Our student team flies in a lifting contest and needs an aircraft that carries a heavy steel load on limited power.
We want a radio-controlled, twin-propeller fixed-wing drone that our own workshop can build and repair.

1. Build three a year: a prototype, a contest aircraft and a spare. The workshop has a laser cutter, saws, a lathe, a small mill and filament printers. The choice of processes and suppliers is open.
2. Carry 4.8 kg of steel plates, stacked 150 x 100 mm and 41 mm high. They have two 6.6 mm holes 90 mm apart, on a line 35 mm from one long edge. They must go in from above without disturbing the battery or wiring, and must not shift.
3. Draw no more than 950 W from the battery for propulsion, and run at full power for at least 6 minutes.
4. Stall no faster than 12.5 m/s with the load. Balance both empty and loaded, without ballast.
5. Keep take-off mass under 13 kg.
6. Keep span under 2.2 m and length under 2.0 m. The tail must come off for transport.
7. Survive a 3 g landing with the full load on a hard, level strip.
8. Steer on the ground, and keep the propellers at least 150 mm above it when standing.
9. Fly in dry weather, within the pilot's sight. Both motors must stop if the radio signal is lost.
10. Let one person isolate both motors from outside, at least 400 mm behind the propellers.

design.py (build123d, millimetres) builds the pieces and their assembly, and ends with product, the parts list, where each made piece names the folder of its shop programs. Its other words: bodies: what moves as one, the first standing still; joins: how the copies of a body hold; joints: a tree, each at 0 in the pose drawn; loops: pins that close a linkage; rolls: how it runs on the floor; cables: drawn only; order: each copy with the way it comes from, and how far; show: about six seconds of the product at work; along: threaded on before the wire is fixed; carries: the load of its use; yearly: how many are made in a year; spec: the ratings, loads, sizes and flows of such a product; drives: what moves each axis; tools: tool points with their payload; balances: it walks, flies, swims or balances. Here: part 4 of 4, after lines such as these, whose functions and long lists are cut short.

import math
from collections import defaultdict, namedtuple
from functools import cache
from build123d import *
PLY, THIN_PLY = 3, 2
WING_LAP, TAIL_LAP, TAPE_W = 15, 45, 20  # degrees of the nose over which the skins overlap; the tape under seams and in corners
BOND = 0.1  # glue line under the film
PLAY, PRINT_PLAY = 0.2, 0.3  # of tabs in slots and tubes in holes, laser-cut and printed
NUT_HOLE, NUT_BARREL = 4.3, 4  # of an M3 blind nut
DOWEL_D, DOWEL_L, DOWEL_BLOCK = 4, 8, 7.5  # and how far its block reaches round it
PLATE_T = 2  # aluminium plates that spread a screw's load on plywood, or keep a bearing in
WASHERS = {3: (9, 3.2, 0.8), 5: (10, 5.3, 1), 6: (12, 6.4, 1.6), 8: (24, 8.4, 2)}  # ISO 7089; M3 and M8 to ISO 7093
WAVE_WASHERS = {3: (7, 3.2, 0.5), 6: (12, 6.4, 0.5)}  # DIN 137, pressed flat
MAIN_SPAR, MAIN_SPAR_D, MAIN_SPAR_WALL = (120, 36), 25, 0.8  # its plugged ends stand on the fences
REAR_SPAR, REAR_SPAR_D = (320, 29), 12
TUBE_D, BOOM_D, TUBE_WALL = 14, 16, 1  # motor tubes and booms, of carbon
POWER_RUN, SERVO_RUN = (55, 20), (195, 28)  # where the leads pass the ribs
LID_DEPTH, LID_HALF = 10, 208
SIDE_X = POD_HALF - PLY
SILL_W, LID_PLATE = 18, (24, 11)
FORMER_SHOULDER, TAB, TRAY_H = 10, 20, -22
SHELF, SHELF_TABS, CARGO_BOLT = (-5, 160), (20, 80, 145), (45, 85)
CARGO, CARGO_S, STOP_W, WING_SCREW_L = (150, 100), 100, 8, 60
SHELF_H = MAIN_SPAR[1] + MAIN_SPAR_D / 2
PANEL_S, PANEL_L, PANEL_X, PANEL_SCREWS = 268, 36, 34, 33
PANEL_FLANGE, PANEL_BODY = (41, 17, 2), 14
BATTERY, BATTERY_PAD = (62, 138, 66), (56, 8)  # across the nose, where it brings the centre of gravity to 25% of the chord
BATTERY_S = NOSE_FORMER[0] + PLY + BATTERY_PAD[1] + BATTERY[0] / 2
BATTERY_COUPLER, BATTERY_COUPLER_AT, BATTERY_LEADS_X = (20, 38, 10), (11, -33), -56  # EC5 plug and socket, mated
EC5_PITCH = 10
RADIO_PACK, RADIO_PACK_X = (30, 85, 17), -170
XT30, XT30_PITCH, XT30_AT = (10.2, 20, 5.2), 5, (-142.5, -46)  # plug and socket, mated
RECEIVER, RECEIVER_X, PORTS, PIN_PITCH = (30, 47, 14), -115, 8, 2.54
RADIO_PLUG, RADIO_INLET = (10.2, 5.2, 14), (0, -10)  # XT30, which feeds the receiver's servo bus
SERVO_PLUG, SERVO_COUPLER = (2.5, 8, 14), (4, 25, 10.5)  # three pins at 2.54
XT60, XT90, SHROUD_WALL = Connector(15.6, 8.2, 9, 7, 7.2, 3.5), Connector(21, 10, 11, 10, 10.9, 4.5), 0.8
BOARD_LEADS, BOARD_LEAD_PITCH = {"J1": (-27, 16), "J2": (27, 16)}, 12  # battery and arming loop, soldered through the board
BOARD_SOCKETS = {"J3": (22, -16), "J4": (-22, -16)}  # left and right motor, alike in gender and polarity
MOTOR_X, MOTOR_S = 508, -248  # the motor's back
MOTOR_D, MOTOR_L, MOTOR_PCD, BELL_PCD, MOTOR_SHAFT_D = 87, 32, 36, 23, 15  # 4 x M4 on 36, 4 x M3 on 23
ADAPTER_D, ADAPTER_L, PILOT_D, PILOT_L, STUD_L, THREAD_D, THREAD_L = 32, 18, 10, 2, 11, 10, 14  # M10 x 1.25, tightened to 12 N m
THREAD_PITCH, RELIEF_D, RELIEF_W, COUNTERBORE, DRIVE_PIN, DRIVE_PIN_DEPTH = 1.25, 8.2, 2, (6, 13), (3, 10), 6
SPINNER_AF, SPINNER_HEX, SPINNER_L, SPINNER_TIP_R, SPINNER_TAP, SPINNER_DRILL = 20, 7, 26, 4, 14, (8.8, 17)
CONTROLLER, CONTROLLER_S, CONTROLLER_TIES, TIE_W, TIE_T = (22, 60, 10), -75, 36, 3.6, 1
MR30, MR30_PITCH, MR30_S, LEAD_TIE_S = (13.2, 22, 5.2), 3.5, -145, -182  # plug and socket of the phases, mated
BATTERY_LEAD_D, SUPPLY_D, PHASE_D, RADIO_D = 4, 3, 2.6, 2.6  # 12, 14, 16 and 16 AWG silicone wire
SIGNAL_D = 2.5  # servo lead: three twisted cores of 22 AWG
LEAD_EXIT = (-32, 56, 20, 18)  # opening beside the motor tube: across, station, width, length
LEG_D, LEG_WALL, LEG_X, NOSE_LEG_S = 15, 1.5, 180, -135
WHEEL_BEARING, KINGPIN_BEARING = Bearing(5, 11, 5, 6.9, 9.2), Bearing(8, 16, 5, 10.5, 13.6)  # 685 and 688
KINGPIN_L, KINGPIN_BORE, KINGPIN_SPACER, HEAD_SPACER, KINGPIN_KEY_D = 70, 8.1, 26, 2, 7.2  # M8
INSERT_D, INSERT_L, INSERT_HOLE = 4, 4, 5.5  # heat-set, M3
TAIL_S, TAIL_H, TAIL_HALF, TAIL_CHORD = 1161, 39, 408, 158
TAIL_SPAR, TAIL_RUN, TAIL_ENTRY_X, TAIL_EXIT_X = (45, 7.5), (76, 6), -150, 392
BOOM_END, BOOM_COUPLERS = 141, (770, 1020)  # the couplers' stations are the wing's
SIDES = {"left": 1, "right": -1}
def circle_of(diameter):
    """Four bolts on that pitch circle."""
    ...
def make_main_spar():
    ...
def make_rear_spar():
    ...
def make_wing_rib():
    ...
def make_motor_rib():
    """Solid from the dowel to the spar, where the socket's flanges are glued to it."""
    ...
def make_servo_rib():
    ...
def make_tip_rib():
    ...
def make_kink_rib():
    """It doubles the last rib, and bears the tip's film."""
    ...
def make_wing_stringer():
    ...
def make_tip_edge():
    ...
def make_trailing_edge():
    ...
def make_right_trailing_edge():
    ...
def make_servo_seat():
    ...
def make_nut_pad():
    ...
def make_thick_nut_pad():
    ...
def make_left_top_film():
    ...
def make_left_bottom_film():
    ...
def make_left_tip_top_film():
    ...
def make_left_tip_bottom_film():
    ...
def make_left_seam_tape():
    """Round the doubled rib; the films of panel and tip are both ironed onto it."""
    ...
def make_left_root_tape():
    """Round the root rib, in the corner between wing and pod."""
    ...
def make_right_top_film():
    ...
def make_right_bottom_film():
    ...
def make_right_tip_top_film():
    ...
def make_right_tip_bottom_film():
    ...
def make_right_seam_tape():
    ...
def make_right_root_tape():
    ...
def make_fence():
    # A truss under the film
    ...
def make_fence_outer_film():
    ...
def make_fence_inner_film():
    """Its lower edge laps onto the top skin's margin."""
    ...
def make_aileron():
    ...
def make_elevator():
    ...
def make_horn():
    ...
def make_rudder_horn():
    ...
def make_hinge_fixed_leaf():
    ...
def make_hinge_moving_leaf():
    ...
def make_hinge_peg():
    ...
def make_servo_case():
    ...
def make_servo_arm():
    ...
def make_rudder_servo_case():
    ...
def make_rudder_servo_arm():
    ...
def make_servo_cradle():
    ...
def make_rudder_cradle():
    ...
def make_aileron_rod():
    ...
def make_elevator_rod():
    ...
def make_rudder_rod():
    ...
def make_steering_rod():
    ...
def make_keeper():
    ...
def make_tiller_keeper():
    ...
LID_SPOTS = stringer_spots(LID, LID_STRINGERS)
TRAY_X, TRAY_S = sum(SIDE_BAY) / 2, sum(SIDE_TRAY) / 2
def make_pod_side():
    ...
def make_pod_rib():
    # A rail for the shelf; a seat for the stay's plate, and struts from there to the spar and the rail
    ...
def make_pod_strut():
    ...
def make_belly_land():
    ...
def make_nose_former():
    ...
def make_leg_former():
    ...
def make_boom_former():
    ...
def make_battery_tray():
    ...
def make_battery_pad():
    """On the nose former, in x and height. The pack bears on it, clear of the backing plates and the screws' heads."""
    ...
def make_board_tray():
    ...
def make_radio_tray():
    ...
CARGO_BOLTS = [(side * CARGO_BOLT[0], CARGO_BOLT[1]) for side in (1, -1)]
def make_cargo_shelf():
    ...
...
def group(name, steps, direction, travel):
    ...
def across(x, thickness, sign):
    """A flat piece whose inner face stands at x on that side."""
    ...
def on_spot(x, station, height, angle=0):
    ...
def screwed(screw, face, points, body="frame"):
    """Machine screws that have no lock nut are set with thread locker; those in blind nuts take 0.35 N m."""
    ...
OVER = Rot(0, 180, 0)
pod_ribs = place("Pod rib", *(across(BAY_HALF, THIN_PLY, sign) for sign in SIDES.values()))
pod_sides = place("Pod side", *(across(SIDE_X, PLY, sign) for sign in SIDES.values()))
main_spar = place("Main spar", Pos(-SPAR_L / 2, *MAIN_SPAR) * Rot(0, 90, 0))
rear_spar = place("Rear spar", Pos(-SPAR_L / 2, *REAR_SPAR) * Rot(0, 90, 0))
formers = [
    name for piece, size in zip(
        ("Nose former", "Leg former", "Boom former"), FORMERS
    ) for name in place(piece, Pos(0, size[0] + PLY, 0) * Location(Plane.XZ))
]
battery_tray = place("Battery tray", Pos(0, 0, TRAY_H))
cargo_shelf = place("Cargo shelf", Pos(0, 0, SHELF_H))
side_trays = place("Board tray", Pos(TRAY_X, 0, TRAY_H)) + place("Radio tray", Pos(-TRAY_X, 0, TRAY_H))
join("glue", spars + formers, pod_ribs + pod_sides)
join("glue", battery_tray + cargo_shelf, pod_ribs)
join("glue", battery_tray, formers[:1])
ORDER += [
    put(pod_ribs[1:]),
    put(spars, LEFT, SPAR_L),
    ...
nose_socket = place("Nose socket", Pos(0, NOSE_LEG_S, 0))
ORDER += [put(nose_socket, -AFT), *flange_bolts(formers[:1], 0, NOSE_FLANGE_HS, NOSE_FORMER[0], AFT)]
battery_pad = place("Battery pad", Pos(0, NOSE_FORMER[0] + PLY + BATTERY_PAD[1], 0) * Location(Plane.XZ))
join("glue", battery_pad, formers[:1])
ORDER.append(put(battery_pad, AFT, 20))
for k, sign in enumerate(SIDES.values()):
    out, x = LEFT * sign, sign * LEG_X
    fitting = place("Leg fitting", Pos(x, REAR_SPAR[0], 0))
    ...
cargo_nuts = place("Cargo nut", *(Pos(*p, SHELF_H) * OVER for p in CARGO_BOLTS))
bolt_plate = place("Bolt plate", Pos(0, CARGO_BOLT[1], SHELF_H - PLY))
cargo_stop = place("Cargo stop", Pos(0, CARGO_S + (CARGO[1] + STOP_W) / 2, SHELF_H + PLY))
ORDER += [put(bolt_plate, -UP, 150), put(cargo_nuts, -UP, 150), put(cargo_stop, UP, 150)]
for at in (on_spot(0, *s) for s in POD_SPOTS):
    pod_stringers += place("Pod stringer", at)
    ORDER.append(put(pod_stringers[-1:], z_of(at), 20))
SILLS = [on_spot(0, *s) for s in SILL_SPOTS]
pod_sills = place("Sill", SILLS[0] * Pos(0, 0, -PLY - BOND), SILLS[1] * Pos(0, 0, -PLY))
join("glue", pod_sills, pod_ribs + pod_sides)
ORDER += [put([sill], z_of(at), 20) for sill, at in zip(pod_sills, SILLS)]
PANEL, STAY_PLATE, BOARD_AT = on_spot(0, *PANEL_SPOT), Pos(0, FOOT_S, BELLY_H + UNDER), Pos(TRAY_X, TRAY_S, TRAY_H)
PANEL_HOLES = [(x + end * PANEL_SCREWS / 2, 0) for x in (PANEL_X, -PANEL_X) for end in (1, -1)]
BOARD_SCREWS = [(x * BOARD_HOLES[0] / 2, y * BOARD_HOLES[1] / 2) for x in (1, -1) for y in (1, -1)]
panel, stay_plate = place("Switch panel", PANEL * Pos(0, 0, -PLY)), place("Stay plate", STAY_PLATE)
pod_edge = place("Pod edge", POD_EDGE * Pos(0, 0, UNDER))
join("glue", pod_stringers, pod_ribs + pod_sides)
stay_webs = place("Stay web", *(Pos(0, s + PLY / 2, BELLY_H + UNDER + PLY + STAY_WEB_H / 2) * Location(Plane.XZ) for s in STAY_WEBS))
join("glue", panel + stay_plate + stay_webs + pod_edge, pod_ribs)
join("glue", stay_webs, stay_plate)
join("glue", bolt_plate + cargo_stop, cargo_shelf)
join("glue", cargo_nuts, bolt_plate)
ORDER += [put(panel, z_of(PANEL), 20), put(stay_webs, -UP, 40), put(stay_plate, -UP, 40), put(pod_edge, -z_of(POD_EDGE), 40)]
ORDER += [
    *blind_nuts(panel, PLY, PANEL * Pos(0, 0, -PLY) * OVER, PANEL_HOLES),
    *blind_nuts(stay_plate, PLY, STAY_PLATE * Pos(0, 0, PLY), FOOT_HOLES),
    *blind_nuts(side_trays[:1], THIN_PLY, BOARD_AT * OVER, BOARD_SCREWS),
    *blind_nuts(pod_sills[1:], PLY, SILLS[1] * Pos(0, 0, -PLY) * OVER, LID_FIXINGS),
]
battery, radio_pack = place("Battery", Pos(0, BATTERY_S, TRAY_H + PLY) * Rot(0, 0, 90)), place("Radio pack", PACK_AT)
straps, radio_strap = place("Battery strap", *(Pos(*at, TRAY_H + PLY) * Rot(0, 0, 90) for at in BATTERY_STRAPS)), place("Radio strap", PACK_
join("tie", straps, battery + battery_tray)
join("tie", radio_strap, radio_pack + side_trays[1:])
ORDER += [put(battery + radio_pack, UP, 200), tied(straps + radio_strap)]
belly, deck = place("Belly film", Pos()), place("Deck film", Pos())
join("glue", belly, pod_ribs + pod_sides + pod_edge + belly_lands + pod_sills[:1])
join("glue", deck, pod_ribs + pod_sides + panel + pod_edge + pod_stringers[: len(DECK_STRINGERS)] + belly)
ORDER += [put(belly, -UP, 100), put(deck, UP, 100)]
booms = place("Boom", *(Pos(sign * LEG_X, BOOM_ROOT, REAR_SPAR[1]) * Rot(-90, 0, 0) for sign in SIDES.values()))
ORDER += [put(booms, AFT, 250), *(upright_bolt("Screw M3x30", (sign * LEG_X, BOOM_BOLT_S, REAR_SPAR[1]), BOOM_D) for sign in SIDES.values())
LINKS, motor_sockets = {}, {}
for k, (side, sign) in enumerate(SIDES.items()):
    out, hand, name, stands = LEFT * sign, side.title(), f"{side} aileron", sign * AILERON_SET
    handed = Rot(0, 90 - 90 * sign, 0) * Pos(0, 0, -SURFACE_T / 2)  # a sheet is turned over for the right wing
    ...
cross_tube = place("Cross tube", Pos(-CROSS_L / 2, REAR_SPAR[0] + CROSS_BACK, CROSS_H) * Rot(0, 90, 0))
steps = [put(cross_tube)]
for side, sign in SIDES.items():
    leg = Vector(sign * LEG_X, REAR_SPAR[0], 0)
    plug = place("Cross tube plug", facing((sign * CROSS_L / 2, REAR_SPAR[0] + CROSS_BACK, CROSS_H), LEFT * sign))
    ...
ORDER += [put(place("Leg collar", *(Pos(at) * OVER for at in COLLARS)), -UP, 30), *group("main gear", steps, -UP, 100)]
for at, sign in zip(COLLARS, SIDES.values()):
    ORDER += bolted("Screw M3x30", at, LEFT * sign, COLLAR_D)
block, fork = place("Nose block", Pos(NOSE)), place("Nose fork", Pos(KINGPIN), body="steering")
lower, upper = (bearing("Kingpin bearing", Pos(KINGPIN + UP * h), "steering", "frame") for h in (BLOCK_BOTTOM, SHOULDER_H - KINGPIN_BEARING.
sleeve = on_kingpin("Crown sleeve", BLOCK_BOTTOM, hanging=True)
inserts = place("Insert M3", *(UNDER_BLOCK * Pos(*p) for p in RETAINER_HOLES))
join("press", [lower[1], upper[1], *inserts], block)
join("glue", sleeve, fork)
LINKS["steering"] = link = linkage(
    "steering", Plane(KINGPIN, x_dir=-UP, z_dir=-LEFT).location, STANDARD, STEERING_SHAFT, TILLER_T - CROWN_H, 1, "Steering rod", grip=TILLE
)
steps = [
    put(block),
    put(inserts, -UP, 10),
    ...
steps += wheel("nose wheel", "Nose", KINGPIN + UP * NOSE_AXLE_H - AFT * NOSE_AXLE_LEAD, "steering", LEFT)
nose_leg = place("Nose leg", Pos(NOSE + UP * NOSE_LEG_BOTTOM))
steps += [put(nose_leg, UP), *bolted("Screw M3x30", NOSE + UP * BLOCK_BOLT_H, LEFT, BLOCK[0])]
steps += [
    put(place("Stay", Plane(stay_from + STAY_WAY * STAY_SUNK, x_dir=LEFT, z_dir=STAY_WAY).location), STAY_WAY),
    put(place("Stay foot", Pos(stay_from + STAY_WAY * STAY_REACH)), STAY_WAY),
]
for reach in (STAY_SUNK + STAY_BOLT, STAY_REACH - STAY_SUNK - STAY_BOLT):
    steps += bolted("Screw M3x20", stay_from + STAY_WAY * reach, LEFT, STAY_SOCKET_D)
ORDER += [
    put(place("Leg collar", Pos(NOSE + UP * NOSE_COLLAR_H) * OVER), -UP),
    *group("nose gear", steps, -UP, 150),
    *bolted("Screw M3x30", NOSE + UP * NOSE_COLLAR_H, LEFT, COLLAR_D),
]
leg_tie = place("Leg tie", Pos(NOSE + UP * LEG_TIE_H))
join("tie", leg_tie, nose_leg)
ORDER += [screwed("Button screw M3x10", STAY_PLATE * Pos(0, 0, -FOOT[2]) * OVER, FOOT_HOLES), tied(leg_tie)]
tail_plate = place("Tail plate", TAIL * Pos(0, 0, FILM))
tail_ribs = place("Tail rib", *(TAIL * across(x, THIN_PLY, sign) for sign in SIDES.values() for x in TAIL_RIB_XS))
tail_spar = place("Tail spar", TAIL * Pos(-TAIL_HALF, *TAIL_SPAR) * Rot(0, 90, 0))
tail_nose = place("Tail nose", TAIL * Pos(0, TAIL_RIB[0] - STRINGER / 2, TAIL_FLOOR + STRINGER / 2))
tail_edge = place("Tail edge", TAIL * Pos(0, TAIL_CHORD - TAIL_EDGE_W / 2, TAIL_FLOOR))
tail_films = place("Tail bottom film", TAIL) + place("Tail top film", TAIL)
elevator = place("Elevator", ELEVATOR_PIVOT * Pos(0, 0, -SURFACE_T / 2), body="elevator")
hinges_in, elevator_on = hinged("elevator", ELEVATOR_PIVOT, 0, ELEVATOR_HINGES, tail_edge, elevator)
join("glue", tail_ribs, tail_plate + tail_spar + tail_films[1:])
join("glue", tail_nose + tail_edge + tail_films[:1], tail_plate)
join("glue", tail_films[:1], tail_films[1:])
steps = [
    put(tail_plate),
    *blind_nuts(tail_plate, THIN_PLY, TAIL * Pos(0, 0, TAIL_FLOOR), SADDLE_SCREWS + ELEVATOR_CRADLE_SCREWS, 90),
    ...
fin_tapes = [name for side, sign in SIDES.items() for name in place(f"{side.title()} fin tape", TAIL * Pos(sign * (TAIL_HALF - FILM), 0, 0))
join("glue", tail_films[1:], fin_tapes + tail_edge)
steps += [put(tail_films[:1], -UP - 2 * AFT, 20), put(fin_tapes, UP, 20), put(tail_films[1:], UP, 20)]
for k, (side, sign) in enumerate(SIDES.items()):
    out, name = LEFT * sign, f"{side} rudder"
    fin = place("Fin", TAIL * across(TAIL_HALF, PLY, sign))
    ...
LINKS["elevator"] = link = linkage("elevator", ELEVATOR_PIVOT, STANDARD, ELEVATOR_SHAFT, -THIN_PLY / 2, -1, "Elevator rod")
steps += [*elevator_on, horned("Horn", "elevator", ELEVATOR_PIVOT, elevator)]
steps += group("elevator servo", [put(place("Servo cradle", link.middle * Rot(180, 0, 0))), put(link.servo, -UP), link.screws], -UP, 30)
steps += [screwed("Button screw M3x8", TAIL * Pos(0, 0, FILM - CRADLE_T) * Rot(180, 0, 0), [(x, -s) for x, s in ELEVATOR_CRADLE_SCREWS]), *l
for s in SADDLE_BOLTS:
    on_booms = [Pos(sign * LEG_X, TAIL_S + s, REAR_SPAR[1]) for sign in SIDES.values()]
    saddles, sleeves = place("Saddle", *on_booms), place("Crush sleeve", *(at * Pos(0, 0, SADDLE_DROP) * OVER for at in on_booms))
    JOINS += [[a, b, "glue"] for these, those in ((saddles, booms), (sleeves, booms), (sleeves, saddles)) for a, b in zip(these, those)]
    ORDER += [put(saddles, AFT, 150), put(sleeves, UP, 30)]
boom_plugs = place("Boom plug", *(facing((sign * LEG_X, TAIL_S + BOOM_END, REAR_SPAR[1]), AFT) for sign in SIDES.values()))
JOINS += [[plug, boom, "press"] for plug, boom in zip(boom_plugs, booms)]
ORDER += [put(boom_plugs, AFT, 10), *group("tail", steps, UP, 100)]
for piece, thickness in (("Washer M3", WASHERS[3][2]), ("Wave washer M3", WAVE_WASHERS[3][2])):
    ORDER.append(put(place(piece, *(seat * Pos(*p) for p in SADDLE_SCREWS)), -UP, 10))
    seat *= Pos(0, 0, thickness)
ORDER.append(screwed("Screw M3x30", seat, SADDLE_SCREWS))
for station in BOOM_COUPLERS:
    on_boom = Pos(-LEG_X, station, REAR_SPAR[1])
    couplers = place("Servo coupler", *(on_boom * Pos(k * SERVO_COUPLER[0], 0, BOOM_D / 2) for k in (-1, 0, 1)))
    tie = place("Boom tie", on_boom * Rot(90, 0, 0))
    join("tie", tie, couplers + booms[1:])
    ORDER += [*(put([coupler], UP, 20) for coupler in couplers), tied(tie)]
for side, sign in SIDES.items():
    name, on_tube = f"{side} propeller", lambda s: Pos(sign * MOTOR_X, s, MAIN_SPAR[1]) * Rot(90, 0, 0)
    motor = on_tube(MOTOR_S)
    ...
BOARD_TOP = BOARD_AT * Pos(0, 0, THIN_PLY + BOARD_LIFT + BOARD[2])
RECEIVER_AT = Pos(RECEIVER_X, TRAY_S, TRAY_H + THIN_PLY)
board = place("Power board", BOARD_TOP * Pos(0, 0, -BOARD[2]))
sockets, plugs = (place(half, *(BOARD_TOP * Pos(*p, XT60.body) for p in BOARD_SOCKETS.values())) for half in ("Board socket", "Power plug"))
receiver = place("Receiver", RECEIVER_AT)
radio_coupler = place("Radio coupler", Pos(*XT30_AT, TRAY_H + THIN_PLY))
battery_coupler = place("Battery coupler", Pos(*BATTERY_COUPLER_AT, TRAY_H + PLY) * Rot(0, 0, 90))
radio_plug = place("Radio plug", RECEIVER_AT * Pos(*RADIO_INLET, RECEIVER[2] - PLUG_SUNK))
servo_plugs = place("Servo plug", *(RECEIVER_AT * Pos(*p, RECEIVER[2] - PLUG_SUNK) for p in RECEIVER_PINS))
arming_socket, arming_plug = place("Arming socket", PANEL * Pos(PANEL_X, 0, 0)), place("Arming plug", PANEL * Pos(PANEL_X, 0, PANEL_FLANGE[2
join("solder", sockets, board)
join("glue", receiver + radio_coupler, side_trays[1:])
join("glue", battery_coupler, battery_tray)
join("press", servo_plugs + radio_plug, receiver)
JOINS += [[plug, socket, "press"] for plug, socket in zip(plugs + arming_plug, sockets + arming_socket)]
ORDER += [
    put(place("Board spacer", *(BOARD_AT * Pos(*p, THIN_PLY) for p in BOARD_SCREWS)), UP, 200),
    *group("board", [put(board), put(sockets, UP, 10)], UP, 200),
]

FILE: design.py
ORDER += [screwed("Button screw M3x12", BOARD_TOP, BOARD_SCREWS), put(plugs + receiver + radio_coupler + battery_coupler, UP, 200)]
ORDER += [put([plug], UP, 200) for plug in servo_plugs + radio_plug]
ORDER += [
    put(arming_socket + place("Radio switch", PANEL * Pos(-PANEL_X, 0, 0)), z_of(PANEL), 30),
    screwed("Button screw M3x8", PANEL * Pos(0, 0, PANEL_FLANGE[2]), PANEL_HOLES),
]
# The wing screws come right out, so that nothing stands in the way of the plates.
for piece, spots, height in (
    ("Cargo clamp", [(0, CARGO_BOLT[1])], PLY),
    ("Washer M6", CARGO_BOLTS, 2 * PLY),
    ("Wave washer M6", CARGO_BOLTS, 2 * PLY + WASHERS[6][2]),
    ("Wing screw M6", CARGO_BOLTS, 2 * PLY + WASHERS[6][2] + WAVE_WASHERS[6][2]),
):
    ORDER.append(put(place(piece, *(Pos(*p, SHELF_H + height) for p in spots)), UP, 150))

# The air lifts the lid with some 60 N. Two pegs hold its front edge and two screws its rear; with the screws out, it slides off forward.
LID_RIB_X = SIDE_X - 2 * PLAY - PLY
lid_ribs = place("Lid rib", across(LID_RIB_X, PLY, 1), across(-PLY / 2, PLY, 1), across(LID_RIB_X, PLY, -1), body="lid")
lid_stringers = place("Pod stringer", *(on_spot(0, *s) for s in LID_SPOTS), body="lid")
lid_films = place("Lid film", Pos(BOND, 0, 0), Pos(-LID_HALF, 0, 0), body="lid")
lid_tape = place("Lid tape", Pos(), body="lid")
join("glue", lid_stringers, lid_ribs)
join("glue", lid_tape, lid_ribs[1:2] + lid_films)
join("glue", lid_films[:1], lid_ribs[:2])
join("glue", lid_films[1:], lid_ribs[1:])
steps = [
    put(lid_stringers[1:2]),
    put(lid_ribs, -z_of(on_spot(0, *LID_SPOTS[1])), 20),
    *(put([lid_stringers[k]], z_of(on_spot(0, *LID_SPOTS[k])), 20) for k in (0, 2)),
]
for piece, at, outward in zip(("Sill", "Lid sill"), SILLS, (-1, 1)):
    sill = place(piece, at, body="lid")
    edge = place("Lid edge", at * Pos(0, outward * (SILL_W - PLY) / 2 + PLY / 2, PLY + LID_EDGE_H / 2) * Rot(90, 0, 0), body="lid")
    join("glue", sill, lid_ribs + edge)
    join("glue", edge, lid_films)
    steps += [put(sill, -z_of(at), 20), put(edge, z_of(at), 20)]
    if outward < 0:
        pegs = place("Lid peg", *(at * Pos(*p, PLY) * OVER for p in LID_FIXINGS), body="lid")
        join("glue", pegs, sill)
        steps.append(put(pegs, -z_of(at), 10))
    else:
        plates = place("Lid plate", *(at * Pos(*p, PLY) for p in LID_FIXINGS), body="lid")
        join("glue", plates, sill)
        steps.append(put(plates, z_of(at), 10))
ORDER += group("lid", [*steps, *(put([film], UP - AFT, 60) for film in lid_tape + lid_films)], z_of(SILLS[0]), 350)
LID_SCREWS, UNDONE = [f"{side} lid screw" for side in SIDES], 40 * 360
for name, point in zip(LID_SCREWS, LID_FIXINGS):
    head = SILLS[1] * Pos(*point, PLY + PLATE_T)
    ORDER.append(put(place("Button screw M3x10", head, body=name), z_of(head), 30))
    JOINTS.append({
        "name": name,
        "type": "screw",
        "on": "frame",
        "moves": name,
        "at": where(head),
        "axis": way(z_of(head)),
        "pitch": 0.5,
        "range": [0, UNDONE],
        "comes_out": True,
    })
JOINTS.append({
    "name": "lid",
    "type": "slide",
    "on": "frame",
    "moves": "lid",
    "at": where(SILLS[0]),
    "axis": way(z_of(SILLS[0])),
    "range": [0, 160],
    "after": dict.fromkeys(LID_SCREWS, UNDONE),
    "comes_out": True,
    "holds_by": "hand",  # once its screws are out
})
ORDER.append(put(arming_plug, z_of(PANEL), 20))

# Cables

# Every window and hole on a lead's way passes its plug, so that it is drawn in and out with a cord. The arming loop's leads are drawn up
# through the panel and soldered to their socket before it is screwed down.
CABLES = []


def rounded(corners, radius):
    """Points and directions along a lead that is laid through these corners."""
    corners = [Vector(c) for c in corners]
    ways = [(b - a).normalized() for a, b in zip(corners, corners[1:])]
    course = [(corners[0], ways[0])]
    for corner, a, b in zip(corners[1:], ways, ways[1:]):
        back = max(radius * math.tan(math.radians(a.get_angle(b)) / 2), radius / 3)
        course += [(corner - a * back, a), (corner + b * back, b)]
    return course + [(corners[-1], ways[-1])]


def lead(d, colour, *corners, course=None):
    course = course or rounded(corners, 3.6 * d)
    CABLES.append({"d": d, "finish": f"{colour} rubber", "through": [["frame", where(p), way(v)] for p, v in course]})


def rising(start, *heights):
    return [start, *(Vector(start.X, start.Y, h) for h in heights)]


def plug_pin(socket, pole):
    return (BOARD_TOP * Pos(*BOARD_SOCKETS[socket]) * Pos(pole * XT60.pitch / 2, 0, 2 * XT60.body + XT60.nose)).position


def board_pad(pair, pole):
    return (BOARD_TOP * Pos(*BOARD_LEADS[pair]) * Pos(pole * BOARD_LEAD_PITCH / 2, 0, 0)).position


def port(number):
    return (RECEIVER_AT * Pos(*RECEIVER_PINS[number], RECEIVER[2] - PLUG_SUNK + SERVO_PLUG[2])).position


def panel_tags(x, y=0):
    return [(PANEL * Pos(x, y, -PANEL_BODY - reach)).position for reach in (26, 0)]


def to_controller(sign, x, station, height, dx):
    """Along the wing's nose, out beside the motor tube and forward to the controller."""
    exit_x, top = sign * (MOTOR_X + LEAD_EXIT[0]) + dx, MAIN_SPAR[1] + (TUBE_D + CONTROLLER[2]) / 2
    return [
        (x, station, height),
        (exit_x, station, height),
        (exit_x, LEAD_EXIT[1] - 2, top + 14),
        (sign * MOTOR_X + dx, -5, top + 2),
        (sign * MOTOR_X + dx, CONTROLLER_S + CONTROLLER[1] / 2, top),
    ]


for pole, colour in ((1, "red"), (-1, "black")):
    pin, run = board_pad("J1", pole), (POWER_RUN[0] + 3 * pole, POWER_RUN[1] + 3)
    # The pack's own leads end at the coupler behind it, and come out with it.
    x, s, low = BATTERY_LEADS_X + 4 * pole, BATTERY_COUPLER_AT[1] - pole * EC5_PITCH / 2, TRAY_H + PLY + BATTERY_COUPLER[2] / 2
    pack_end, board_end = (Vector(BATTERY_COUPLER_AT[0] + end * BATTERY_COUPLER[1] / 2, s, low) for end in (-1, 1))
    lead(BATTERY_LEAD_D, colour, (x, BATTERY_S + BATTERY[0] / 2, 25), (x, s, 25), pack_end - LEFT * 18, pack_end)
    lead(BATTERY_LEAD_D, colour, board_end, board_end + LEFT * 16, (board_end.X + 28, s, 54), (pin.X, s, 54), *rising(pin, 54)[::-1])
    lead(
        BATTERY_LEAD_D,
        "red",
        *rising(board_pad("J2", pole), 78),
        (150 + 4 * pole, 212 + 3 * pole, 78),
        (66, 212 + 3 * pole, 78),
        *panel_tags(PANEL_X + pole * XT90.pitch / 2),
    )
    lead(
        SUPPLY_D,
        colour,
        *rising(plug_pin("J3", pole), 44 - 2 * pole),
        (185 - 3 * pole, -20, 44 - 2 * pole),
        (185 - 3 * pole, *run),
        *to_controller(1, 300, *run, 2 * pole)[1:],
    )
    lead(
        SUPPLY_D, colour, *rising(plug_pin("J4", pole), 34), (96 + 2 * pole, -14, 34), (96 + 2 * pole, *run),
        *to_controller(-1, 0, *run, -2 * pole)[1:],
    )
    pack_x, x, turn, low = RADIO_PACK_X - 2 * pole, XT30_AT[0] + pole * XT30_PITCH / 2, -82 - 2 * pole, TRAY_H + THIN_PLY + XT30[2] / 2
    front, rear = (Vector(x, XT30_AT[1] + end * XT30[1] / 2, low) for end in (-1, 1))
    lead(RADIO_D, colour, (pack_x, TRAY_S - RADIO_PACK[1] / 2, -10), (pack_x, turn, -10), (x, turn, low), front)
    feed, back = 77 + 2 * pole, 66 - 2 * pole
    lead(RADIO_D, colour, rear, (x, 70, low), (x, 85, feed), (x + 12, 210, feed), (-66, 210, feed), *panel_tags(-PANEL_X - 4 + 2 * pole))
    inlet = (RECEIVER_AT * Pos(*RADIO_INLET) * Pos(pole * XT30_PITCH / 2, 0, RECEIVER[2] - PLUG_SUNK + RADIO_PLUG[2])).position
    lead(RADIO_D, colour, *rising(inlet, back), (inlet.X, 216, back), (-50, 216, back), *panel_tags(-PANEL_X + 4 + 2 * pole))

for sign, throttle, aileron in ((1, 6, 5), (-1, 1, 0)):
    side, signal = "left" if sign > 0 else "right", (POWER_RUN[0], POWER_RUN[1] - 3)
    lead(SIGNAL_D, "black", *rising(port(throttle), signal[1]), *to_controller(sign, port(throttle).X, *signal, -6 * sign))
    servo_lead = LINKS[f"{side} aileron"].lead
    lead(
        SIGNAL_D, "black", *rising(port(aileron), 11), (port(aileron).X, 150, 11), (port(aileron).X, *SERVO_RUN),
        (servo_lead[0].X, *SERVO_RUN), (servo_lead[0].X, 295, 18.5), *servo_lead,
    )
    for k in (-1, 0, 1):
        x, crest = sign * MOTOR_X + k * MR30_PITCH, MAIN_SPAR[1] + TUBE_D / 2
        front, rear = (Vector(x, MR30_S + end * MR30[1] / 2, crest + MR30[2] / 2) for end in (-1, 1))
        lead(PHASE_D, "black", (x, CONTROLLER_S - CONTROLLER[1] / 2, rear.Z), rear)
        lead(
            PHASE_D, "black", front, front - AFT * 6, *((x, s, crest + PHASE_D / 2 + 0.2) for s in (LEAD_TIE_S + 8, MOTOR_S + 55)),
            (x, MOTOR_S + 14, MAIN_SPAR[1] + 32), (x, MOTOR_S - 2.5, MAIN_SPAR[1] + 32),
        )

steering_lead, behind = LINKS["steering"].lead, NOSE_LEG_S + (LEG_D + SIGNAL_D) / 2 + 0.2
lead(
    SIGNAL_D, "black", *rising(port(7), 12), (port(7).X, 74, 8), (-45, 74, -5), (-45, 74, -26.5), (-45, -70, -26.5),
    (NOSE_LEAD_HOLE[0], -92, -26.5), (*NOSE_LEAD_HOLE, -26.5), (*NOSE_LEAD_HOLE, -80), (0, behind, -110), (0, behind, -226),
    (11, -62, -268), (12, -40, -300), (6, -40, -330), steering_lead[0], steering_lead[1],
)


def round_the_boom(phase, turns, first, last):
    """A lead that is wound along the right boom."""
    radius, steps = (BOOM_D + SIGNAL_D) / 2 + 0.3, round(8 * turns)
    course = []
    for k in range(steps + 1):
        x, z = (radius * wave(math.radians(phase + 45 * k)) for wave in (math.cos, math.sin))
        course.append((Vector(x - LEG_X, first + (last - first) * k / steps, z + REAR_SPAR[1]), Vector(-z, (last - first) / turns / math.tau, x)))
    return course


for k, name in enumerate(("right rudder", "elevator", "left rudder")):
    start, sign, run = port(2 + k), k - 1, (TAIL_S + TAIL_RUN[0], TAIL_H + TAIL_RUN[1])
    (fore, aft), clear = BOOM_COUPLERS, 38
    wound = [
        round_the_boom(19 * sign + phase, *run_of)
        for phase, *run_of in ((0, 1.25, 550, fore - clear), (90, 1, fore + clear, aft - clear), (90, 0.75, aft + clear, TAIL_S - 15))
    ]
    ends = [
        (Vector(-LEG_X - sign * SERVO_COUPLER[0], station + end * SERVO_COUPLER[1] / 2, REAR_SPAR[1] + (BOOM_D + SERVO_COUPLER[2]) / 2), AFT)
        for station in BOOM_COUPLERS
        for end in (-1, 1)
    ]
    through_pod = [*rising(start, 14), (start.X, 370, 14), *((TAIL_LEAD_X + 2.7 * sign, s, TAIL_LEAD_H) for s in (435, 505)), wound[0][0][0]]
    if sign:
        x = sign * TAIL_EXIT_X
        onward = [
            (TAIL_ENTRY_X + 2 * sign, run[0], TAIL_H - 12),
            (TAIL_ENTRY_X + 6 * sign, *run),
            (x, *run),
            (x, run[0], TAIL_H + 30),
            *LINKS[name].lead,
        ]
    else:
        onward = [(TAIL_ENTRY_X, TAIL_S + 35, TAIL_H - 2), (LINKS[name].lead[0].X, TAIL_S + 35, TAIL_H - 2), *LINKS[name].lead]
    in_tail = rounded([wound[2][-1][0], (5 + BOOM_D - LEG_X, TAIL_S + 15, REAR_SPAR[1] + 4 * sign), *onward], 8)
    for course in ([*rounded(through_pod, 9)[:-1], *wound[0], ends[0]], [ends[1], *wound[1], ends[2]], [ends[3], *wound[2], *in_tail[1:]]):
        lead(SIGNAL_D, "black", course=course)

if __name__ == "__main__":
    assembly = Compound(
        children=[
            *[at * make_pod_rib() for at in PLACES["Pod rib"]],  # Pod rib
            *[at * make_pod_side() for at in PLACES["Pod side"]],  # Pod side
            *[at * make_main_spar() for at in PLACES["Main spar"]],  # Main spar
            *[at * make_rear_spar() for at in PLACES["Rear spar"]],  # Rear spar
            *[at * make_nose_former() for at in PLACES["Nose former"]],  # Nose former
            *[at * make_leg_former() for at in PLACES["Leg former"]],  # Leg former
            *[at * make_boom_former() for at in PLACES["Boom former"]],  # Boom former
            *[at * make_battery_tray() for at in PLACES["Battery tray"]],  # Battery tray
            *[at * make_battery_pad() for at in PLACES["Battery pad"]],  # Battery pad
            *[at * make_cargo_shelf() for at in PLACES["Cargo shelf"]],  # Cargo shelf
            *[at * make_cargo_stop() for at in PLACES["Cargo stop"]],  # Cargo stop
            *[at * make_board_tray() for at in PLACES["Board tray"]],  # Board tray
            *[at * make_radio_tray() for at in PLACES["Radio tray"]],  # Radio tray
            *[at * make_nose_socket() for at in PLACES["Nose socket"]],  # Nose socket
            *[at * make_leg_fitting() for at in PLACES["Leg fitting"]],  # Leg fitting
            *[at * make_boom() for at in PLACES["Boom"]],  # Boom
            *[at * make_pod_stringer() for at in PLACES["Pod stringer"]],  # Pod stringer
            *[at * make_sill() for at in PLACES["Sill"]],  # Sill
            *[at * make_switch_panel() for at in PLACES["Switch panel"]],  # Switch panel
            *[at * make_stay_plate() for at in PLACES["Stay plate"]],  # Stay plate
            *[at * make_stay_web() for at in PLACES["Stay web"]],  # Stay web
            *[at * make_pod_edge() for at in PLACES["Pod edge"]],  # Pod edge
            *[at * make_pod_strut() for at in PLACES["Pod strut"]],  # Pod strut
            *[at * make_belly_land() for at in PLACES["Belly land"]],  # Belly land
            *[at * make_backing_plate() for at in PLACES["Backing plate"]],  # Backing plate
            *[at * make_nut_pad() for at in PLACES["Nut pad"]],  # Nut pad
            *[at * make_thick_nut_pad() for at in PLACES["Thick nut pad"]],  # Thick nut pad
            *[at * make_blind_nut() for at in PLACES["Blind nut"]],  # Blind nut
            *[at * make_battery() for at in PLACES["Battery"]],  # Battery
            *[at * make_radio_pack() for at in PLACES["Radio pack"]],  # Radio pack
            *[at * make_battery_strap() for at in PLACES["Battery strap"]],  # Battery strap
            *[at * make_radio_strap() for at in PLACES["Radio strap"]],  # Radio strap
            *[at * make_belly_film() for at in PLACES["Belly film"]],  # Belly film
            *[at * make_deck_film() for at in PLACES["Deck film"]],  # Deck film
            *[at * make_pod_side_film() for at in PLACES["Pod side film"]],  # Pod side film
            *[at * make_wing_rib() for at in PLACES["Wing rib"]],  # Wing rib
            *[at * make_motor_rib() for at in PLACES["Motor rib"]],  # Motor rib
            *[at * make_servo_rib() for at in PLACES["Servo rib"]],  # Servo rib
            *[at * make_kink_rib() for at in PLACES["Kink rib"]],  # Kink rib
            *[at * make_tip_rib() for at in PLACES["Tip rib"]],  # Tip rib
            *[at * make_motor_socket() for at in PLACES["Motor socket"]],  # Motor socket
            *[at * make_motor_tube() for at in PLACES["Motor tube"]],  # Motor tube
            *[at * make_wing_stringer() for at in PLACES["Wing stringer"]],  # Wing stringer
            *[at * make_tip_edge() for at in PLACES["Tip edge"]],  # Tip edge
            *[at * make_trailing_edge() for at in PLACES["Trailing edge"]],  # Trailing edge
            *[at * make_right_trailing_edge() for at in PLACES["Right trailing edge"]],  # Right trailing edge
            *[at * make_servo_seat() for at in PLACES["Servo seat"]],  # Servo seat
            *[at * make_left_bottom_film() for at in PLACES["Left bottom film"]],  # Left bottom film
            *[at * make_left_tip_bottom_film() for at in PLACES["Left tip bottom film"]],  # Left tip bottom film
            *[at * make_left_top_film() for at in PLACES["Left top film"]],  # Left top film
            *[at * make_left_tip_top_film() for at in PLACES["Left tip top film"]],  # Left tip top film
            *[at * make_left_seam_tape() for at in PLACES["Left seam tape"]],  # Left seam tape
            *[at * make_left_root_tape() for at in PLACES["Left root tape"]],  # Left root tape
            *[at * make_fence() for at in PLACES["Fence"]],  # Fence
            *[at * make_fence_inner_film() for at in PLACES["Fence inner film"]],  # Fence inner film
            *[at * make_fence_outer_film() for at in PLACES["Fence outer film"]],  # Fence outer film
            *[at * make_aileron() for at in PLACES["Aileron"]],  # Aileron
            *[at * make_servo_case() for at in PLACES["Servo case"]],  # Servo case
            *[at * make_servo_arm() for at in PLACES["Servo arm"]],  # Servo arm
            *[at * make_aileron_rod() for at in PLACES["Aileron rod"]],  # Aileron rod
            *[at * make_keeper() for at in PLACES["Keeper"]],  # Keeper
            *[at * make_tiller_keeper() for at in PLACES["Tiller keeper"]],  # Tiller keeper
            *[at * make_hinge_fixed_leaf() for at in PLACES["Hinge fixed leaf"]],  # Hinge fixed leaf
            *[at * make_hinge_moving_leaf() for at in PLACES["Hinge moving leaf"]],  # Hinge moving leaf
            *[at * make_hinge_peg() for at in PLACES["Hinge peg"]],  # Hinge peg
            *[at * make_horn() for at in PLACES["Horn"]],  # Horn
            *[at * make_servo_cradle() for at in PLACES["Servo cradle"]],  # Servo cradle
            *[at * make_right_bottom_film() for at in PLACES["Right bottom film"]],  # Right bottom film
            *[at * make_right_tip_bottom_film() for at in PLACES["Right tip bottom film"]],  # Right tip bottom film
            *[at * make_right_top_film() for at in PLACES["Right top film"]],  # Right top film

            *[at * make_right_tip_top_film() for at in PLACES["Right tip top film"]],  # Right tip top film
            *[at * make_right_seam_tape() for at in PLACES["Right seam tape"]],  # Right seam tape
            *[at * make_right_root_tape() for at in PLACES["Right root tape"]],  # Right root tape
            *[at * make_cross_tube() for at in PLACES["Cross tube"]],  # Cross tube
            *[at * make_cross_clip() for at in PLACES["Cross clip"]],  # Cross clip
            *[at * make_main_leg() for at in PLACES["Main leg"]],  # Main leg
            *[at * make_main_fork() for at in PLACES["Main fork"]],  # Main fork
            *[at * make_main_hub() for at in PLACES["Main hub"]],  # Main hub
            *[at * make_main_tyre() for at in PLACES["Main tyre"]],  # Main tyre
            *[at * make_inner_spacer() for at in PLACES["Inner spacer"]],  # Inner spacer
            *[at * make_side_spacer() for at in PLACES["Side spacer"]],  # Side spacer
            *[at * make_leg_collar() for at in PLACES["Leg collar"]],  # Leg collar
            *[at * make_nose_block() for at in PLACES["Nose block"]],  # Nose block
            *[at * make_bearing_retainer() for at in PLACES["Bearing retainer"]],  # Bearing retainer
            *[at * make_insert() for at in PLACES["Insert M3"]],  # Insert M3
            *[at * make_nose_fork() for at in PLACES["Nose fork"]],  # Nose fork
            *[at * make_crown_sleeve() for at in PLACES["Crown sleeve"]],  # Crown sleeve
            *[at * make_kingpin_spacer() for at in PLACES["Kingpin spacer"]],  # Kingpin spacer
            *[at * make_head_spacer() for at in PLACES["Head spacer"]],  # Head spacer
            *[at * make_steering_rod() for at in PLACES["Steering rod"]],  # Steering rod
            *[at * make_nose_hub() for at in PLACES["Nose hub"]],  # Nose hub
            *[at * make_nose_tyre() for at in PLACES["Nose tyre"]],  # Nose tyre
            *[at * make_nose_leg() for at in PLACES["Nose leg"]],  # Nose leg
            *[at * make_stay() for at in PLACES["Stay"]],  # Stay
            *[at * make_stay_foot() for at in PLACES["Stay foot"]],  # Stay foot
            *[at * make_tail_plate() for at in PLACES["Tail plate"]],  # Tail plate
            *[at * make_tail_rib() for at in PLACES["Tail rib"]],  # Tail rib
            *[at * make_tail_spar() for at in PLACES["Tail spar"]],  # Tail spar
            *[at * make_tail_nose() for at in PLACES["Tail nose"]],  # Tail nose
            *[at * make_tail_edge() for at in PLACES["Tail edge"]],  # Tail edge
            *[at * make_tail_bottom_film() for at in PLACES["Tail bottom film"]],  # Tail bottom film
            *[at * make_tail_top_film() for at in PLACES["Tail top film"]],  # Tail top film
            *[at * make_left_fin_tape() for at in PLACES["Left fin tape"]],  # Left fin tape
            *[at * make_right_fin_tape() for at in PLACES["Right fin tape"]],  # Right fin tape
            *[at * make_fin() for at in PLACES["Fin"]],  # Fin
            *[at * make_fin_inner_film() for at in PLACES["Fin inner film"]],  # Fin inner film
            *[at * make_fin_outer_film() for at in PLACES["Fin outer film"]],  # Fin outer film
            *[at * make_rudder() for at in PLACES["Rudder"]],  # Rudder
            *[at * make_rudder_servo_case() for at in PLACES["Rudder servo case"]],  # Rudder servo case
            *[at * make_rudder_servo_arm() for at in PLACES["Rudder servo arm"]],  # Rudder servo arm
            *[at * make_rudder_rod() for at in PLACES["Rudder rod"]],  # Rudder rod
            *[at * make_rudder_cradle() for at in PLACES["Rudder cradle"]],  # Rudder cradle
            *[at * make_rudder_horn() for at in PLACES["Rudder horn"]],  # Rudder horn
            *[at * make_elevator() for at in PLACES["Elevator"]],  # Elevator
            *[at * make_elevator_rod() for at in PLACES["Elevator rod"]],  # Elevator rod
            *[at * make_saddle() for at in PLACES["Saddle"]],  # Saddle
            *[at * make_crush_sleeve() for at in PLACES["Crush sleeve"]],  # Crush sleeve
            *[at * make_motor_stator() for at in PLACES["Motor stator"]],  # Motor stator
            *[at * make_motor_bell() for at in PLACES["Motor bell"]],  # Motor bell
            *[at * make_motor_winding() for at in PLACES["Motor winding"]],  # Motor winding
            *[at * make_motor_bearing() for at in PLACES["Motor bearing"]],  # Motor bearing
            *[at * make_propeller_adapter() for at in PLACES["Propeller adapter"]],  # Propeller adapter
            *[at * make_controller() for at in PLACES["Controller"]],  # Controller
            *[at * make_controller_tie() for at in PLACES["Controller tie"]],  # Controller tie
            *[at * make_lead_tie() for at in PLACES["Lead tie"]],  # Lead tie
            *[at * make_motor_mount() for at in PLACES["Motor mount"]],  # Motor mount
            *[at * make_left_propeller() for at in PLACES["Left propeller"]],  # Left propeller
            *[at * make_propeller_washer() for at in PLACES["Propeller washer"]],  # Propeller washer
            *[at * make_safety_washer() for at in PLACES["Safety washer"]],  # Safety washer
            *[at * make_spinner_nut() for at in PLACES["Spinner nut"]],  # Spinner nut
            *[at * make_right_propeller() for at in PLACES["Right propeller"]],  # Right propeller
            *[at * make_power_board() for at in PLACES["Power board"]],  # Power board
            *[at * make_board_socket() for at in PLACES["Board socket"]],  # Board socket
            *[at * make_power_plug() for at in PLACES["Power plug"]],  # Power plug
            *[at * make_receiver() for at in PLACES["Receiver"]],  # Receiver
            *[at * make_servo_plug() for at in PLACES["Servo plug"]],  # Servo plug
            *[at * make_arming_socket() for at in PLACES["Arming socket"]],  # Arming socket
            *[at * make_arming_plug() for at in PLACES["Arming plug"]],  # Arming plug
            *[at * make_board_spacer() for at in PLACES["Board spacer"]],  # Board spacer
            *[at * make_radio_switch() for at in PLACES["Radio switch"]],  # Radio switch
            *[at * make_cargo_clamp() for at in PLACES["Cargo clamp"]],  # Cargo clamp
            *[at * make_lid_rib() for at in PLACES["Lid rib"]],  # Lid rib
            *[at * make_lid_film() for at in PLACES["Lid film"]],  # Lid film
            *[at * make_lid_sill() for at in PLACES["Lid sill"]],  # Lid sill
            *[at * make_lid_edge() for at in PLACES["Lid edge"]],  # Lid edge
            *[at * make_lid_peg() for at in PLACES["Lid peg"]],  # Lid peg
            *[at * make_lid_plate() for at in PLACES["Lid plate"]],  # Lid plate
            *[at * make_lid_tape() for at in PLACES["Lid tape"]],  # Lid tape
            *[at * make_bolt_plate() for at in PLACES["Bolt plate"]],  # Bolt plate
            *[at * make_left_hand_adapter() for at in PLACES["Left-hand adapter"]],  # Left-hand adapter
            *[at * make_left_hand_spinner_nut() for at in PLACES["Left-hand spinner nut"]],  # Left-hand spinner nut
            *[at * make_phase_coupler() for at in PLACES["Phase coupler"]],  # Phase coupler
            *[at * make_phase_tie() for at in PLACES["Phase tie"]],  # Phase tie
            *[at * make_servo_coupler() for at in PLACES["Servo coupler"]],  # Servo coupler
            *[at * make_boom_tie() for at in PLACES["Boom tie"]],  # Boom tie
            *[at * make_leg_tie() for at in PLACES["Leg tie"]],  # Leg tie
            *[at * make_radio_coupler() for at in PLACES["Radio coupler"]],  # Radio coupler
            *[at * make_radio_plug() for at in PLACES["Radio plug"]],  # Radio plug
            *[at * make_battery_coupler() for at in PLACES["Battery coupler"]],  # Battery coupler
            *[at * make_boom_plug() for at in PLACES["Boom plug"]],  # Boom plug
            *[at * make_spar_plug() for at in PLACES["Spar plug"]],  # Spar plug
            *[at * make_cross_tube_plug() for at in PLACES["Cross tube plug"]],  # Cross tube plug
            *[at * make_cap_screw(3, 10) for at in PLACES["Screw M3x10"]],  # Screw M3x10
            *[at * make_cap_screw(3, 20) for at in PLACES["Screw M3x20"]],  # Screw M3x20
            *[at * make_cap_screw(3, 25) for at in PLACES["Screw M3x25"]],  # Screw M3x25
            *[at * make_cap_screw(3, 30) for at in PLACES["Screw M3x30"]],  # Screw M3x30
            *[at * make_cap_screw(3, 40) for at in PLACES["Screw M3x40"]],  # Screw M3x40
            *[at * make_cap_screw(4, 10) for at in PLACES["Screw M4x10"]],  # Screw M4x10
            *[at * make_cap_screw(5, 55) for at in PLACES["Screw M5x55"]],  # Screw M5x55
            *[at * make_cap_screw(8, KINGPIN_L) for at in PLACES["Kingpin"]],  # Kingpin
            *[at * make_button_screw(6) for at in PLACES["Button screw M3x6"]],  # Button screw M3x6
            *[at * make_button_screw(8) for at in PLACES["Button screw M3x8"]],  # Button screw M3x8
            *[at * make_button_screw(10) for at in PLACES["Button screw M3x10"]],  # Button screw M3x10
            *[at * make_button_screw(12) for at in PLACES["Button screw M3x12"]],  # Button screw M3x12
            *[at * make_button_screw(16) for at in PLACES["Button screw M3x16"]],  # Button screw M3x16
            *[at * make_tapping_screw(2.9, 9.5) for at in PLACES["Servo screw"]],  # Servo screw
            *[at * make_tapping_screw(2.2, 9.5) for at in PLACES["Rudder servo screw"]],  # Rudder servo screw
            *[at * make_lock_nut(3) for at in PLACES["Lock nut M3"]],  # Lock nut M3
            *[at * make_lock_nut(5) for at in PLACES["Lock nut M5"]],  # Lock nut M5
            *[at * make_lock_nut(8) for at in PLACES["Lock nut M8"]],  # Lock nut M8
            *[at * make_cargo_nut() for at in PLACES["Cargo nut"]],  # Cargo nut
            *[at * make_washer(3) for at in PLACES["Washer M3"]],  # Washer M3
            *[at * make_washer(5) for at in PLACES["Washer M5"]],  # Washer M5
            *[at * make_washer(6) for at in PLACES["Washer M6"]],  # Washer M6
            *[at * make_washer(8) for at in PLACES["Washer M8"]],  # Washer M8
            *[at * make_wave_washer(3) for at in PLACES["Wave washer M3"]],  # Wave washer M3
            *[at * make_wave_washer(6) for at in PLACES["Wave washer M6"]],  # Wave washer M6
            *[at * make_wing_screw() for at in PLACES["Wing screw M6"]],  # Wing screw M6
            *[at * make_pin(*DRIVE_PIN) for at in PLACES["Drive pin"]],  # Drive pin
            *[at * make_pin(DOWEL_D, DOWEL_L) for at in PLACES["Dowel"]],  # Dowel
            *[at * make_inner_ring(WHEEL_BEARING) for at in PLACES["Bearing inner ring"]],  # Bearing inner ring
            *[at * make_outer_ring(WHEEL_BEARING) for at in PLACES["Bearing outer ring"]],  # Bearing outer ring
            *[at * make_inner_ring(KINGPIN_BEARING) for at in PLACES["Kingpin bearing inner ring"]],  # Kingpin bearing inner ring
            *[at * make_outer_ring(KINGPIN_BEARING) for at in PLACES["Kingpin bearing outer ring"]],  # Kingpin bearing outer ring
        ]
    )


def made(material, finish, *names, **more):
    return {name: {"folder": name.lower().replace(" ", "_").replace("-", "_"), "material": material, "finish": finish, **more} for name in names}


def bought(what, finish, grams, *names, **more):
    return {name: {"bought": what, "finish": finish, "grams": grams, **more} for name in names}


def thread(male, d, pitch, x, y, z0, z1):
    return {"male": male, "d": d, "pitch": pitch, "from": [x, y, z0], "to": [x, y, z1]}


ALUMINIUM, ANODISED, BLACK, PURPLE = "aluminium 6061-T6", "#1b1b1d anodised", "#17181a plastic", "#2c2450 plastic"
CARBON, GREY = "#2b2d2f plastic", "#36383b plastic"
MOTOR = "brushless outrunner motor 87 mm, 100 rpm/V, 44.4 V 480 W"
SERVO, RUDDER_SERVO = "standard digital servo 6.6 V, metal gears, 2 N m", "micro digital servo 6.6 V, metal gears, 0.6 N m"
TAPE = f"polyester covering tape {TAPE_W} mm"
STANDARD_PARTS = {
    **{f"Screw M{d}x{length}": f"ISO4762 M{d}x{length}" for d, length in ((3, 10), (3, 20), (3, 25), (3, 30), (3, 40), (4, 10), (5, 55))},
    **{f"Button screw M3x{length}": f"ISO7380 M3x{length}" for length in (6, 8, 10, 12, 16)},
    "Kingpin": f"ISO4762 M8x{KINGPIN_L}",
    "Servo screw": "TAPPING 2.9x9.5",
    "Rudder servo screw": "TAPPING 2.2x9.5",
    **{f"Lock nut M{d}": f"ISO10511 M{d}" for d in (3, 5, 8)},
    "Cargo nut": "ISO4032 M6",
    "Washer M5": "ISO7089 M5",
    "Washer M6": "ISO7089 M6",
    **{f"Wave washer M{d}": f"DIN137 M{d}" for d in WAVE_WASHERS},
    "Insert M3": f"INSERT M3x{INSERT_L}",
    "Drive pin": "ISO2338 3x10",
    "Dowel": "ISO2338 4x8",
    "Bearing inner ring": "BEARING 685",
    "Bearing outer ring": "BEARING 685",
    "Kingpin bearing inner ring": "BEARING 688",
    "Kingpin bearing outer ring": "BEARING 688",
}

product = {
    "name": "Twin-propeller heavy-lift model aircraft",
    "yearly": 3,
    "pieces": {
        **made(
            "plywood", "plywood", "Wing rib", "Motor rib", "Servo rib", "Tip rib", "Servo seat", "Pod rib", "Nose former", "Leg former",
            "Boom former", "Battery tray", "Board tray", "Radio tray", "Cargo shelf", "Cargo clamp", "Stay plate", "Switch panel", "Bolt plate",
            "Tail plate", "Tail rib", "Kink rib", "Stay web", "Cargo stop", "Nut pad", "Thick nut pad",
        ),
        **made("plywood", "black paint", "Pod side", "Sill", "Lid sill", "Lid edge", "Lid rib", "Fence", "Fin", "Horn", "Rudder horn"),
        **made("cedar", "cedar", "Trailing edge", "Right trailing edge", "Pod edge", "Tail edge", "Belly land"),
        **made("foam", "dark grey foam", "Battery pad"),
        **made("spruce", "spruce", "Wing stringer", "Tip edge", "Pod stringer", "Pod strut", "Tail nose"),
        **made("cedar", "#cfc6b8 paint", "Aileron", "Elevator", "Rudder"),
        # The skins of wing and pod go on with their margins standing out; these are turned round the frame and ironed down in place.
        **made("PET", PURPLE, "Left top film", "Right top film", "Left tip top film", "Right tip top film", set=True),
        **made("PET", BLACK, "Left bottom film", "Right bottom film", "Left tip bottom film", "Right tip bottom film", "Belly film", set=True),
        **made("PET", GREY, "Deck film", set=True),
        **made("PET", PURPLE, "Fin outer film", "Fin inner film", flexible=True),
        **made("PET", BLACK, "Tail bottom film", flexible=True),
        **made("PET", GREY, "Lid film", "Pod side film", "Fence outer film", "Fence inner film", "Tail top film", flexible=True),
        **made(
            ALUMINIUM, "aluminium", "Main spar", "Leg collar", "Side spacer", "Inner spacer", "Crown sleeve", "Kingpin spacer", "Head spacer",
            "Lid peg", "Crush sleeve", "Backing plate", "Lid plate",
        ),
        **made(ALUMINIUM, "#747779 anodised", "Main leg", "Nose leg"),
        **made(ALUMINIUM, "#3d3f41 anodised", "Cross tube"),
        **made(ALUMINIUM, ANODISED, "Stay", "Motor mount", "Propeller washer", "Bearing retainer"),
        **made(
            ALUMINIUM, ANODISED, "Propeller adapter", "Left-hand adapter",
            threads=[thread(True, THREAD_D, THREAD_PITCH, 0, 0, ADAPTER_END, STUD_END + RELIEF_W)],
        ),
        **made(ALUMINIUM, ANODISED, "Spinner nut", "Left-hand spinner nut", threads=[thread(False, THREAD_D, THREAD_PITCH, 0, 0, 0, SPINNER_TAP)]),
        **made("stainless spring steel 301", "stainless steel", "Aileron rod", "Elevator rod", "Rudder rod", "Steering rod"),
        **made("PETG", "#5b3a8e plastic", "Nose socket", "Nose block", "Nose fork"),
        **made("PETG", "#2f393d plastic", "Main fork"),
        **made("PETG", "#8b8d8c plastic", "Cross clip"),
        **made("PETG", "#d9d9d6 plastic", "Motor socket"),
        **made("PETG", BLACK, "Leg fitting", "Stay foot", "Saddle", "Servo cradle", "Rudder cradle"),
        **made("FR4", "green", "Power board"),
        **bought(MOTOR, "#1d1d1f paint", 155, "Motor stator", threads=[thread(False, 4, 0.7, x, y, 0, 7) for x, y in circle_of(MOTOR_PCD)]),
        **bought(MOTOR, "copper", 95, "Motor winding"),
        **bought(MOTOR, "steel", 7, "Motor bearing"),
        **bought(
            MOTOR, "#1d1d1f paint", 136, "Motor bell", threads=[thread(False, 3, 0.5, x, y, MOTOR_L, MOTOR_L - 6) for x, y in circle_of(BELL_PCD)]
        ),
        **bought("carbon propeller 29 x 9.5 inch, anticlockwise from the front", CARBON, 85, "Left propeller"),
        **bought("carbon propeller 29 x 9.5 inch, clockwise from the front", CARBON, 85, "Right propeller"),
        # Carbon tubes come cut to length; their bolt holes are drilled through the sockets and saddles.
        **bought("carbon tube 16 x 14", CARBON, 71, "Boom"),
        **bought("carbon tube 14 x 12", CARBON, 22, "Motor tube"),
        **bought("carbon tube 12 x 10", CARBON, 104, "Rear spar"),
        **bought("carbon tube 8 x 7", CARBON, 15, "Tail spar"),
        **bought("brushless speed controller 40 A, 12S 44.4 V, with throttle curve, current limit and low-voltage cut-off", BLACK, 32, "Controller"),
        **bought(SERVO, "#b9b4ac plastic", 52, "Servo case"),
        **bought(SERVO, BLACK, 3, "Servo arm"),
        **bought(RUDDER_SERVO, BLACK, 19, "Rudder servo case"),
        **bought(RUDDER_SERVO, BLACK, 1, "Rudder servo arm"),
        **bought("pinned nylon hinge 16 x 28", BLACK, 0.3, "Hinge fixed leaf", "Hinge moving leaf"),
        **bought("birch dowel 2 mm, trimmed flush", "beech", 0.01, "Hinge peg", material="beech"),
        **bought("nylon snap keeper for 2 mm pushrod, 2.5 mm arm", BLACK, 0.3, "Keeper", material="PA6"),
        **bought("nylon snap keeper for 2 mm pushrod, 5 mm arm", BLACK, 0.3, "Tiller keeper", material="PA6"),
        **bought(TAPE, BLACK, 1.5, "Left seam tape", "Right seam tape", material="PET", flexible=True),
        **bought(TAPE, GREY, 1.5, "Left root tape", "Right root tape", material="PET", flexible=True),
        **bought(TAPE, GREY, 0.5, "Lid tape", material="PET", flexible=True),
        **bought(TAPE, PURPLE, 0.2, "Left fin tape", "Right fin tape", material="PET", flexible=True),
        **bought("model aircraft wheel 89 mm", "#c4c4c6 plastic", 24, "Main hub", material="PA6"),
        **bought("model aircraft wheel 89 mm", "black rubber", 36, "Main tyre", material="rubber"),
        **bought("model aircraft wheel 70 mm", "#26242e plastic", 12, "Nose hub", material="PA6"),
        **bought("model aircraft wheel 70 mm", "black rubber", 25, "Nose tyre", material="rubber"),
        # Flight packs have no protection board: a fuse, the cut-off and a balancing charger guard them. Balance leads are left off
        **bought("lithium-polymer battery 12S 44.4 V 4000 mAh 25C with balance lead", "#27408a plastic", 1170, "Battery"),
        **bought("LiFe receiver battery 2S 6.6 V 1450 mAh 20C", "#2f7a45 plastic", 75, "Radio pack"),
        **bought("radio receiver 2.4 GHz, 8 channels, 6.6 V, 30 A servo bus with a self-resetting fuse at each port", BLACK, 24, "Receiver"),
        **bought("XT30 plug 15 A, 30 A peak", "yellow plastic", 1, "Radio plug"),
        # Couplers are drawn mated, plug and socket as one piece
        **bought("XT30 plug and socket 15 A, 30 A peak", "yellow plastic", 2, "Radio coupler"),
        **bought("EC5 plug and socket 120 A, female on the pack", "blue plastic", 14, "Battery coupler"),
        **bought("MR30 three-pole plug and socket 30 A", BLACK, 3, "Phase coupler"),
        **bought("servo plug and socket, 3 pins at 2.54", BLACK, 1.2, "Servo coupler"),
        **bought("servo plug, 3 pins at 2.54", BLACK, 0.4, "Servo plug"),
        **bought("radio slide switch 6.6 V 20 A, panel mount", BLACK, 8, "Radio switch"),
        **bought("XT60-F board socket 60 A, female", "yellow plastic", 4, "Board socket"),
        **bought("XT60-M plug 60 A, male", "yellow plastic", 4, "Power plug"),
        **bought("XT90-S anti-spark socket 90 A, female, with 5.6 ohm pre-charge contact, panel mount", "yellow plastic", 12, "Arming socket"),
        **bought("XT90-M arming plug with loop, 90 A, male", "red plastic", 12, "Arming plug"),
        **bought("hook-and-loop strap 16 mm", "black fabric", 4, "Battery strap", "Radio strap", material="fabric", flexible=True),
        **bought("nylon cable tie 3.6 mm", BLACK, 0.4, "Controller tie", "Phase tie", "Lead tie", "Boom tie", "Leg tie", flexible=True),
        **bought("ribbed end plug for 25 mm tube", GREY, 2, "Spar plug", material="LDPE"),
        **bought("ribbed end plug for 16 mm tube", BLACK, 0.9, "Boom plug", material="LDPE"),
        **bought("ribbed end plug for 12 mm tube", BLACK, 0.5, "Cross tube plug", material="LDPE"),
        **bought("nylon spacer 6 x 3.2 x 6", "white plastic", 0.2, "Board spacer"),
        **bought("blind nut M3", "zinc steel", 0.8, "Blind nut", material="steel", threads=[thread(False, 3, 0.5, 0, 0, -NUT_BARREL, 1)]),
        **bought(
            f"wing screw DIN 316 M6 x {WING_SCREW_L}", "zinc steel", 21, "Wing screw M6", material="steel",
            threads=[thread(True, 6, 1, 0, 0, 0, -WING_SCREW_L)],
        ),
        **bought("large washer ISO 7093 M3", "zinc steel", 0.35, "Washer M3", material="steel"),
        **bought("large washer ISO 7093 M8", "zinc steel", 6, "Washer M8", material="steel"),
        **bought("serrated safety washer M10", "blackened steel", 0.9, "Safety washer", material="steel"),
        **{name: {"bought": standard} for name, standard in STANDARD_PARTS.items()},
    },
    "bodies": BODIES,
    "joins": JOINS,
    "joints": JOINTS,
    "loops": LOOPS,
    "drives": DRIVES,
    "rolls": {"along": [0, -1, 0], "wheels": [["left wheel", "Main tyre-1"], ["right wheel", "Main tyre-2"], ["nose wheel", "Nose tyre-1"]]},
    "balances": True,
    "tools": [{"on": "Cargo shelf-1", "at": where((0, CARGO_S, SHELF_H + PLY)), "payload_kg": 4.8}],
    "carries": [{"on": ["Cargo shelf-1"], "newtons": 47}],
    # Motor rail: 12S pack, 44.4 V, 21.4 A (24 A on a low pack), through its EC5 coupler to J1 of the power board, through its 30 A fuse and the
    #   anti-spark arming plug (J2), which is the stop. The leads of J1 and J2 are soldered in. J3 and J4, both XT60-F, feed the controllers, each
    #   limited to 475 W and to 16 A in the phases, and three phases run through an MR30 coupler to each motor. Each duty has its own family of
    #   plug, female on the live side, so no wrong pair fits. The motors have no encoders or brakes: the controllers sense the windings.
    # Radio rail: 2S LiFe pack, 6.6 V, 14 A with all six servos stalled, on 16 AWG through its coupler, the 20 A switch and an XT30 plug to the
    #   receiver's servo bus. It has no common fuse: each port has its own, which resets itself, so a jammed servo or a chafed lead drops out
    #   alone. Three-core leads feed and command the servos (3 A each at most), each with its own driver and potentiometer, and command the two
    #   controllers. Without a signal the receiver closes both throttles.
    "cables": CABLES,
    "order": ORDER,
    "show": [
        {"move": {"left aileron servo": -40, "right aileron servo": 40, "elevator servo": 22}, "seconds": 0.9},
        {
            "move": {
                "left aileron servo": -20,
                "right aileron servo": 20,
                "elevator servo": -22,
                "steering servo": -22,
                "left rudder servo": 22,
                "right rudder servo": -22,
            },
            "seconds": 0.9,
        },
        {
            "move": {
                "elevator servo": 0,
                "steering servo": 22,
                "left rudder servo": -22,
                "right rudder servo": 22,
                "left propeller": 180,
                "right propeller": -180,
            },
            "seconds": 0.9,
        },
        {
            "move": {"steering servo": 0, "left rudder servo": 0, "right rudder servo": 0, "left propeller": 720, "right propeller": -720},
            "seconds": 0.8,
            "steady": True,
        },
        {"move": {"roll": 900, "elevator servo": 15, "left propeller": 3600, "right propeller": -3600}, "seconds": 2.5, "steady": True},
    ],
    "spec": {
        "grams": 5600,
        "volts": 44.4,
        "watts": 950,
        "loads": [{"on": "Cargo shelf-1", "newtons": 141, "way": [0, 0, -1]}],  # the payload in a landing at 3 g
    },
}
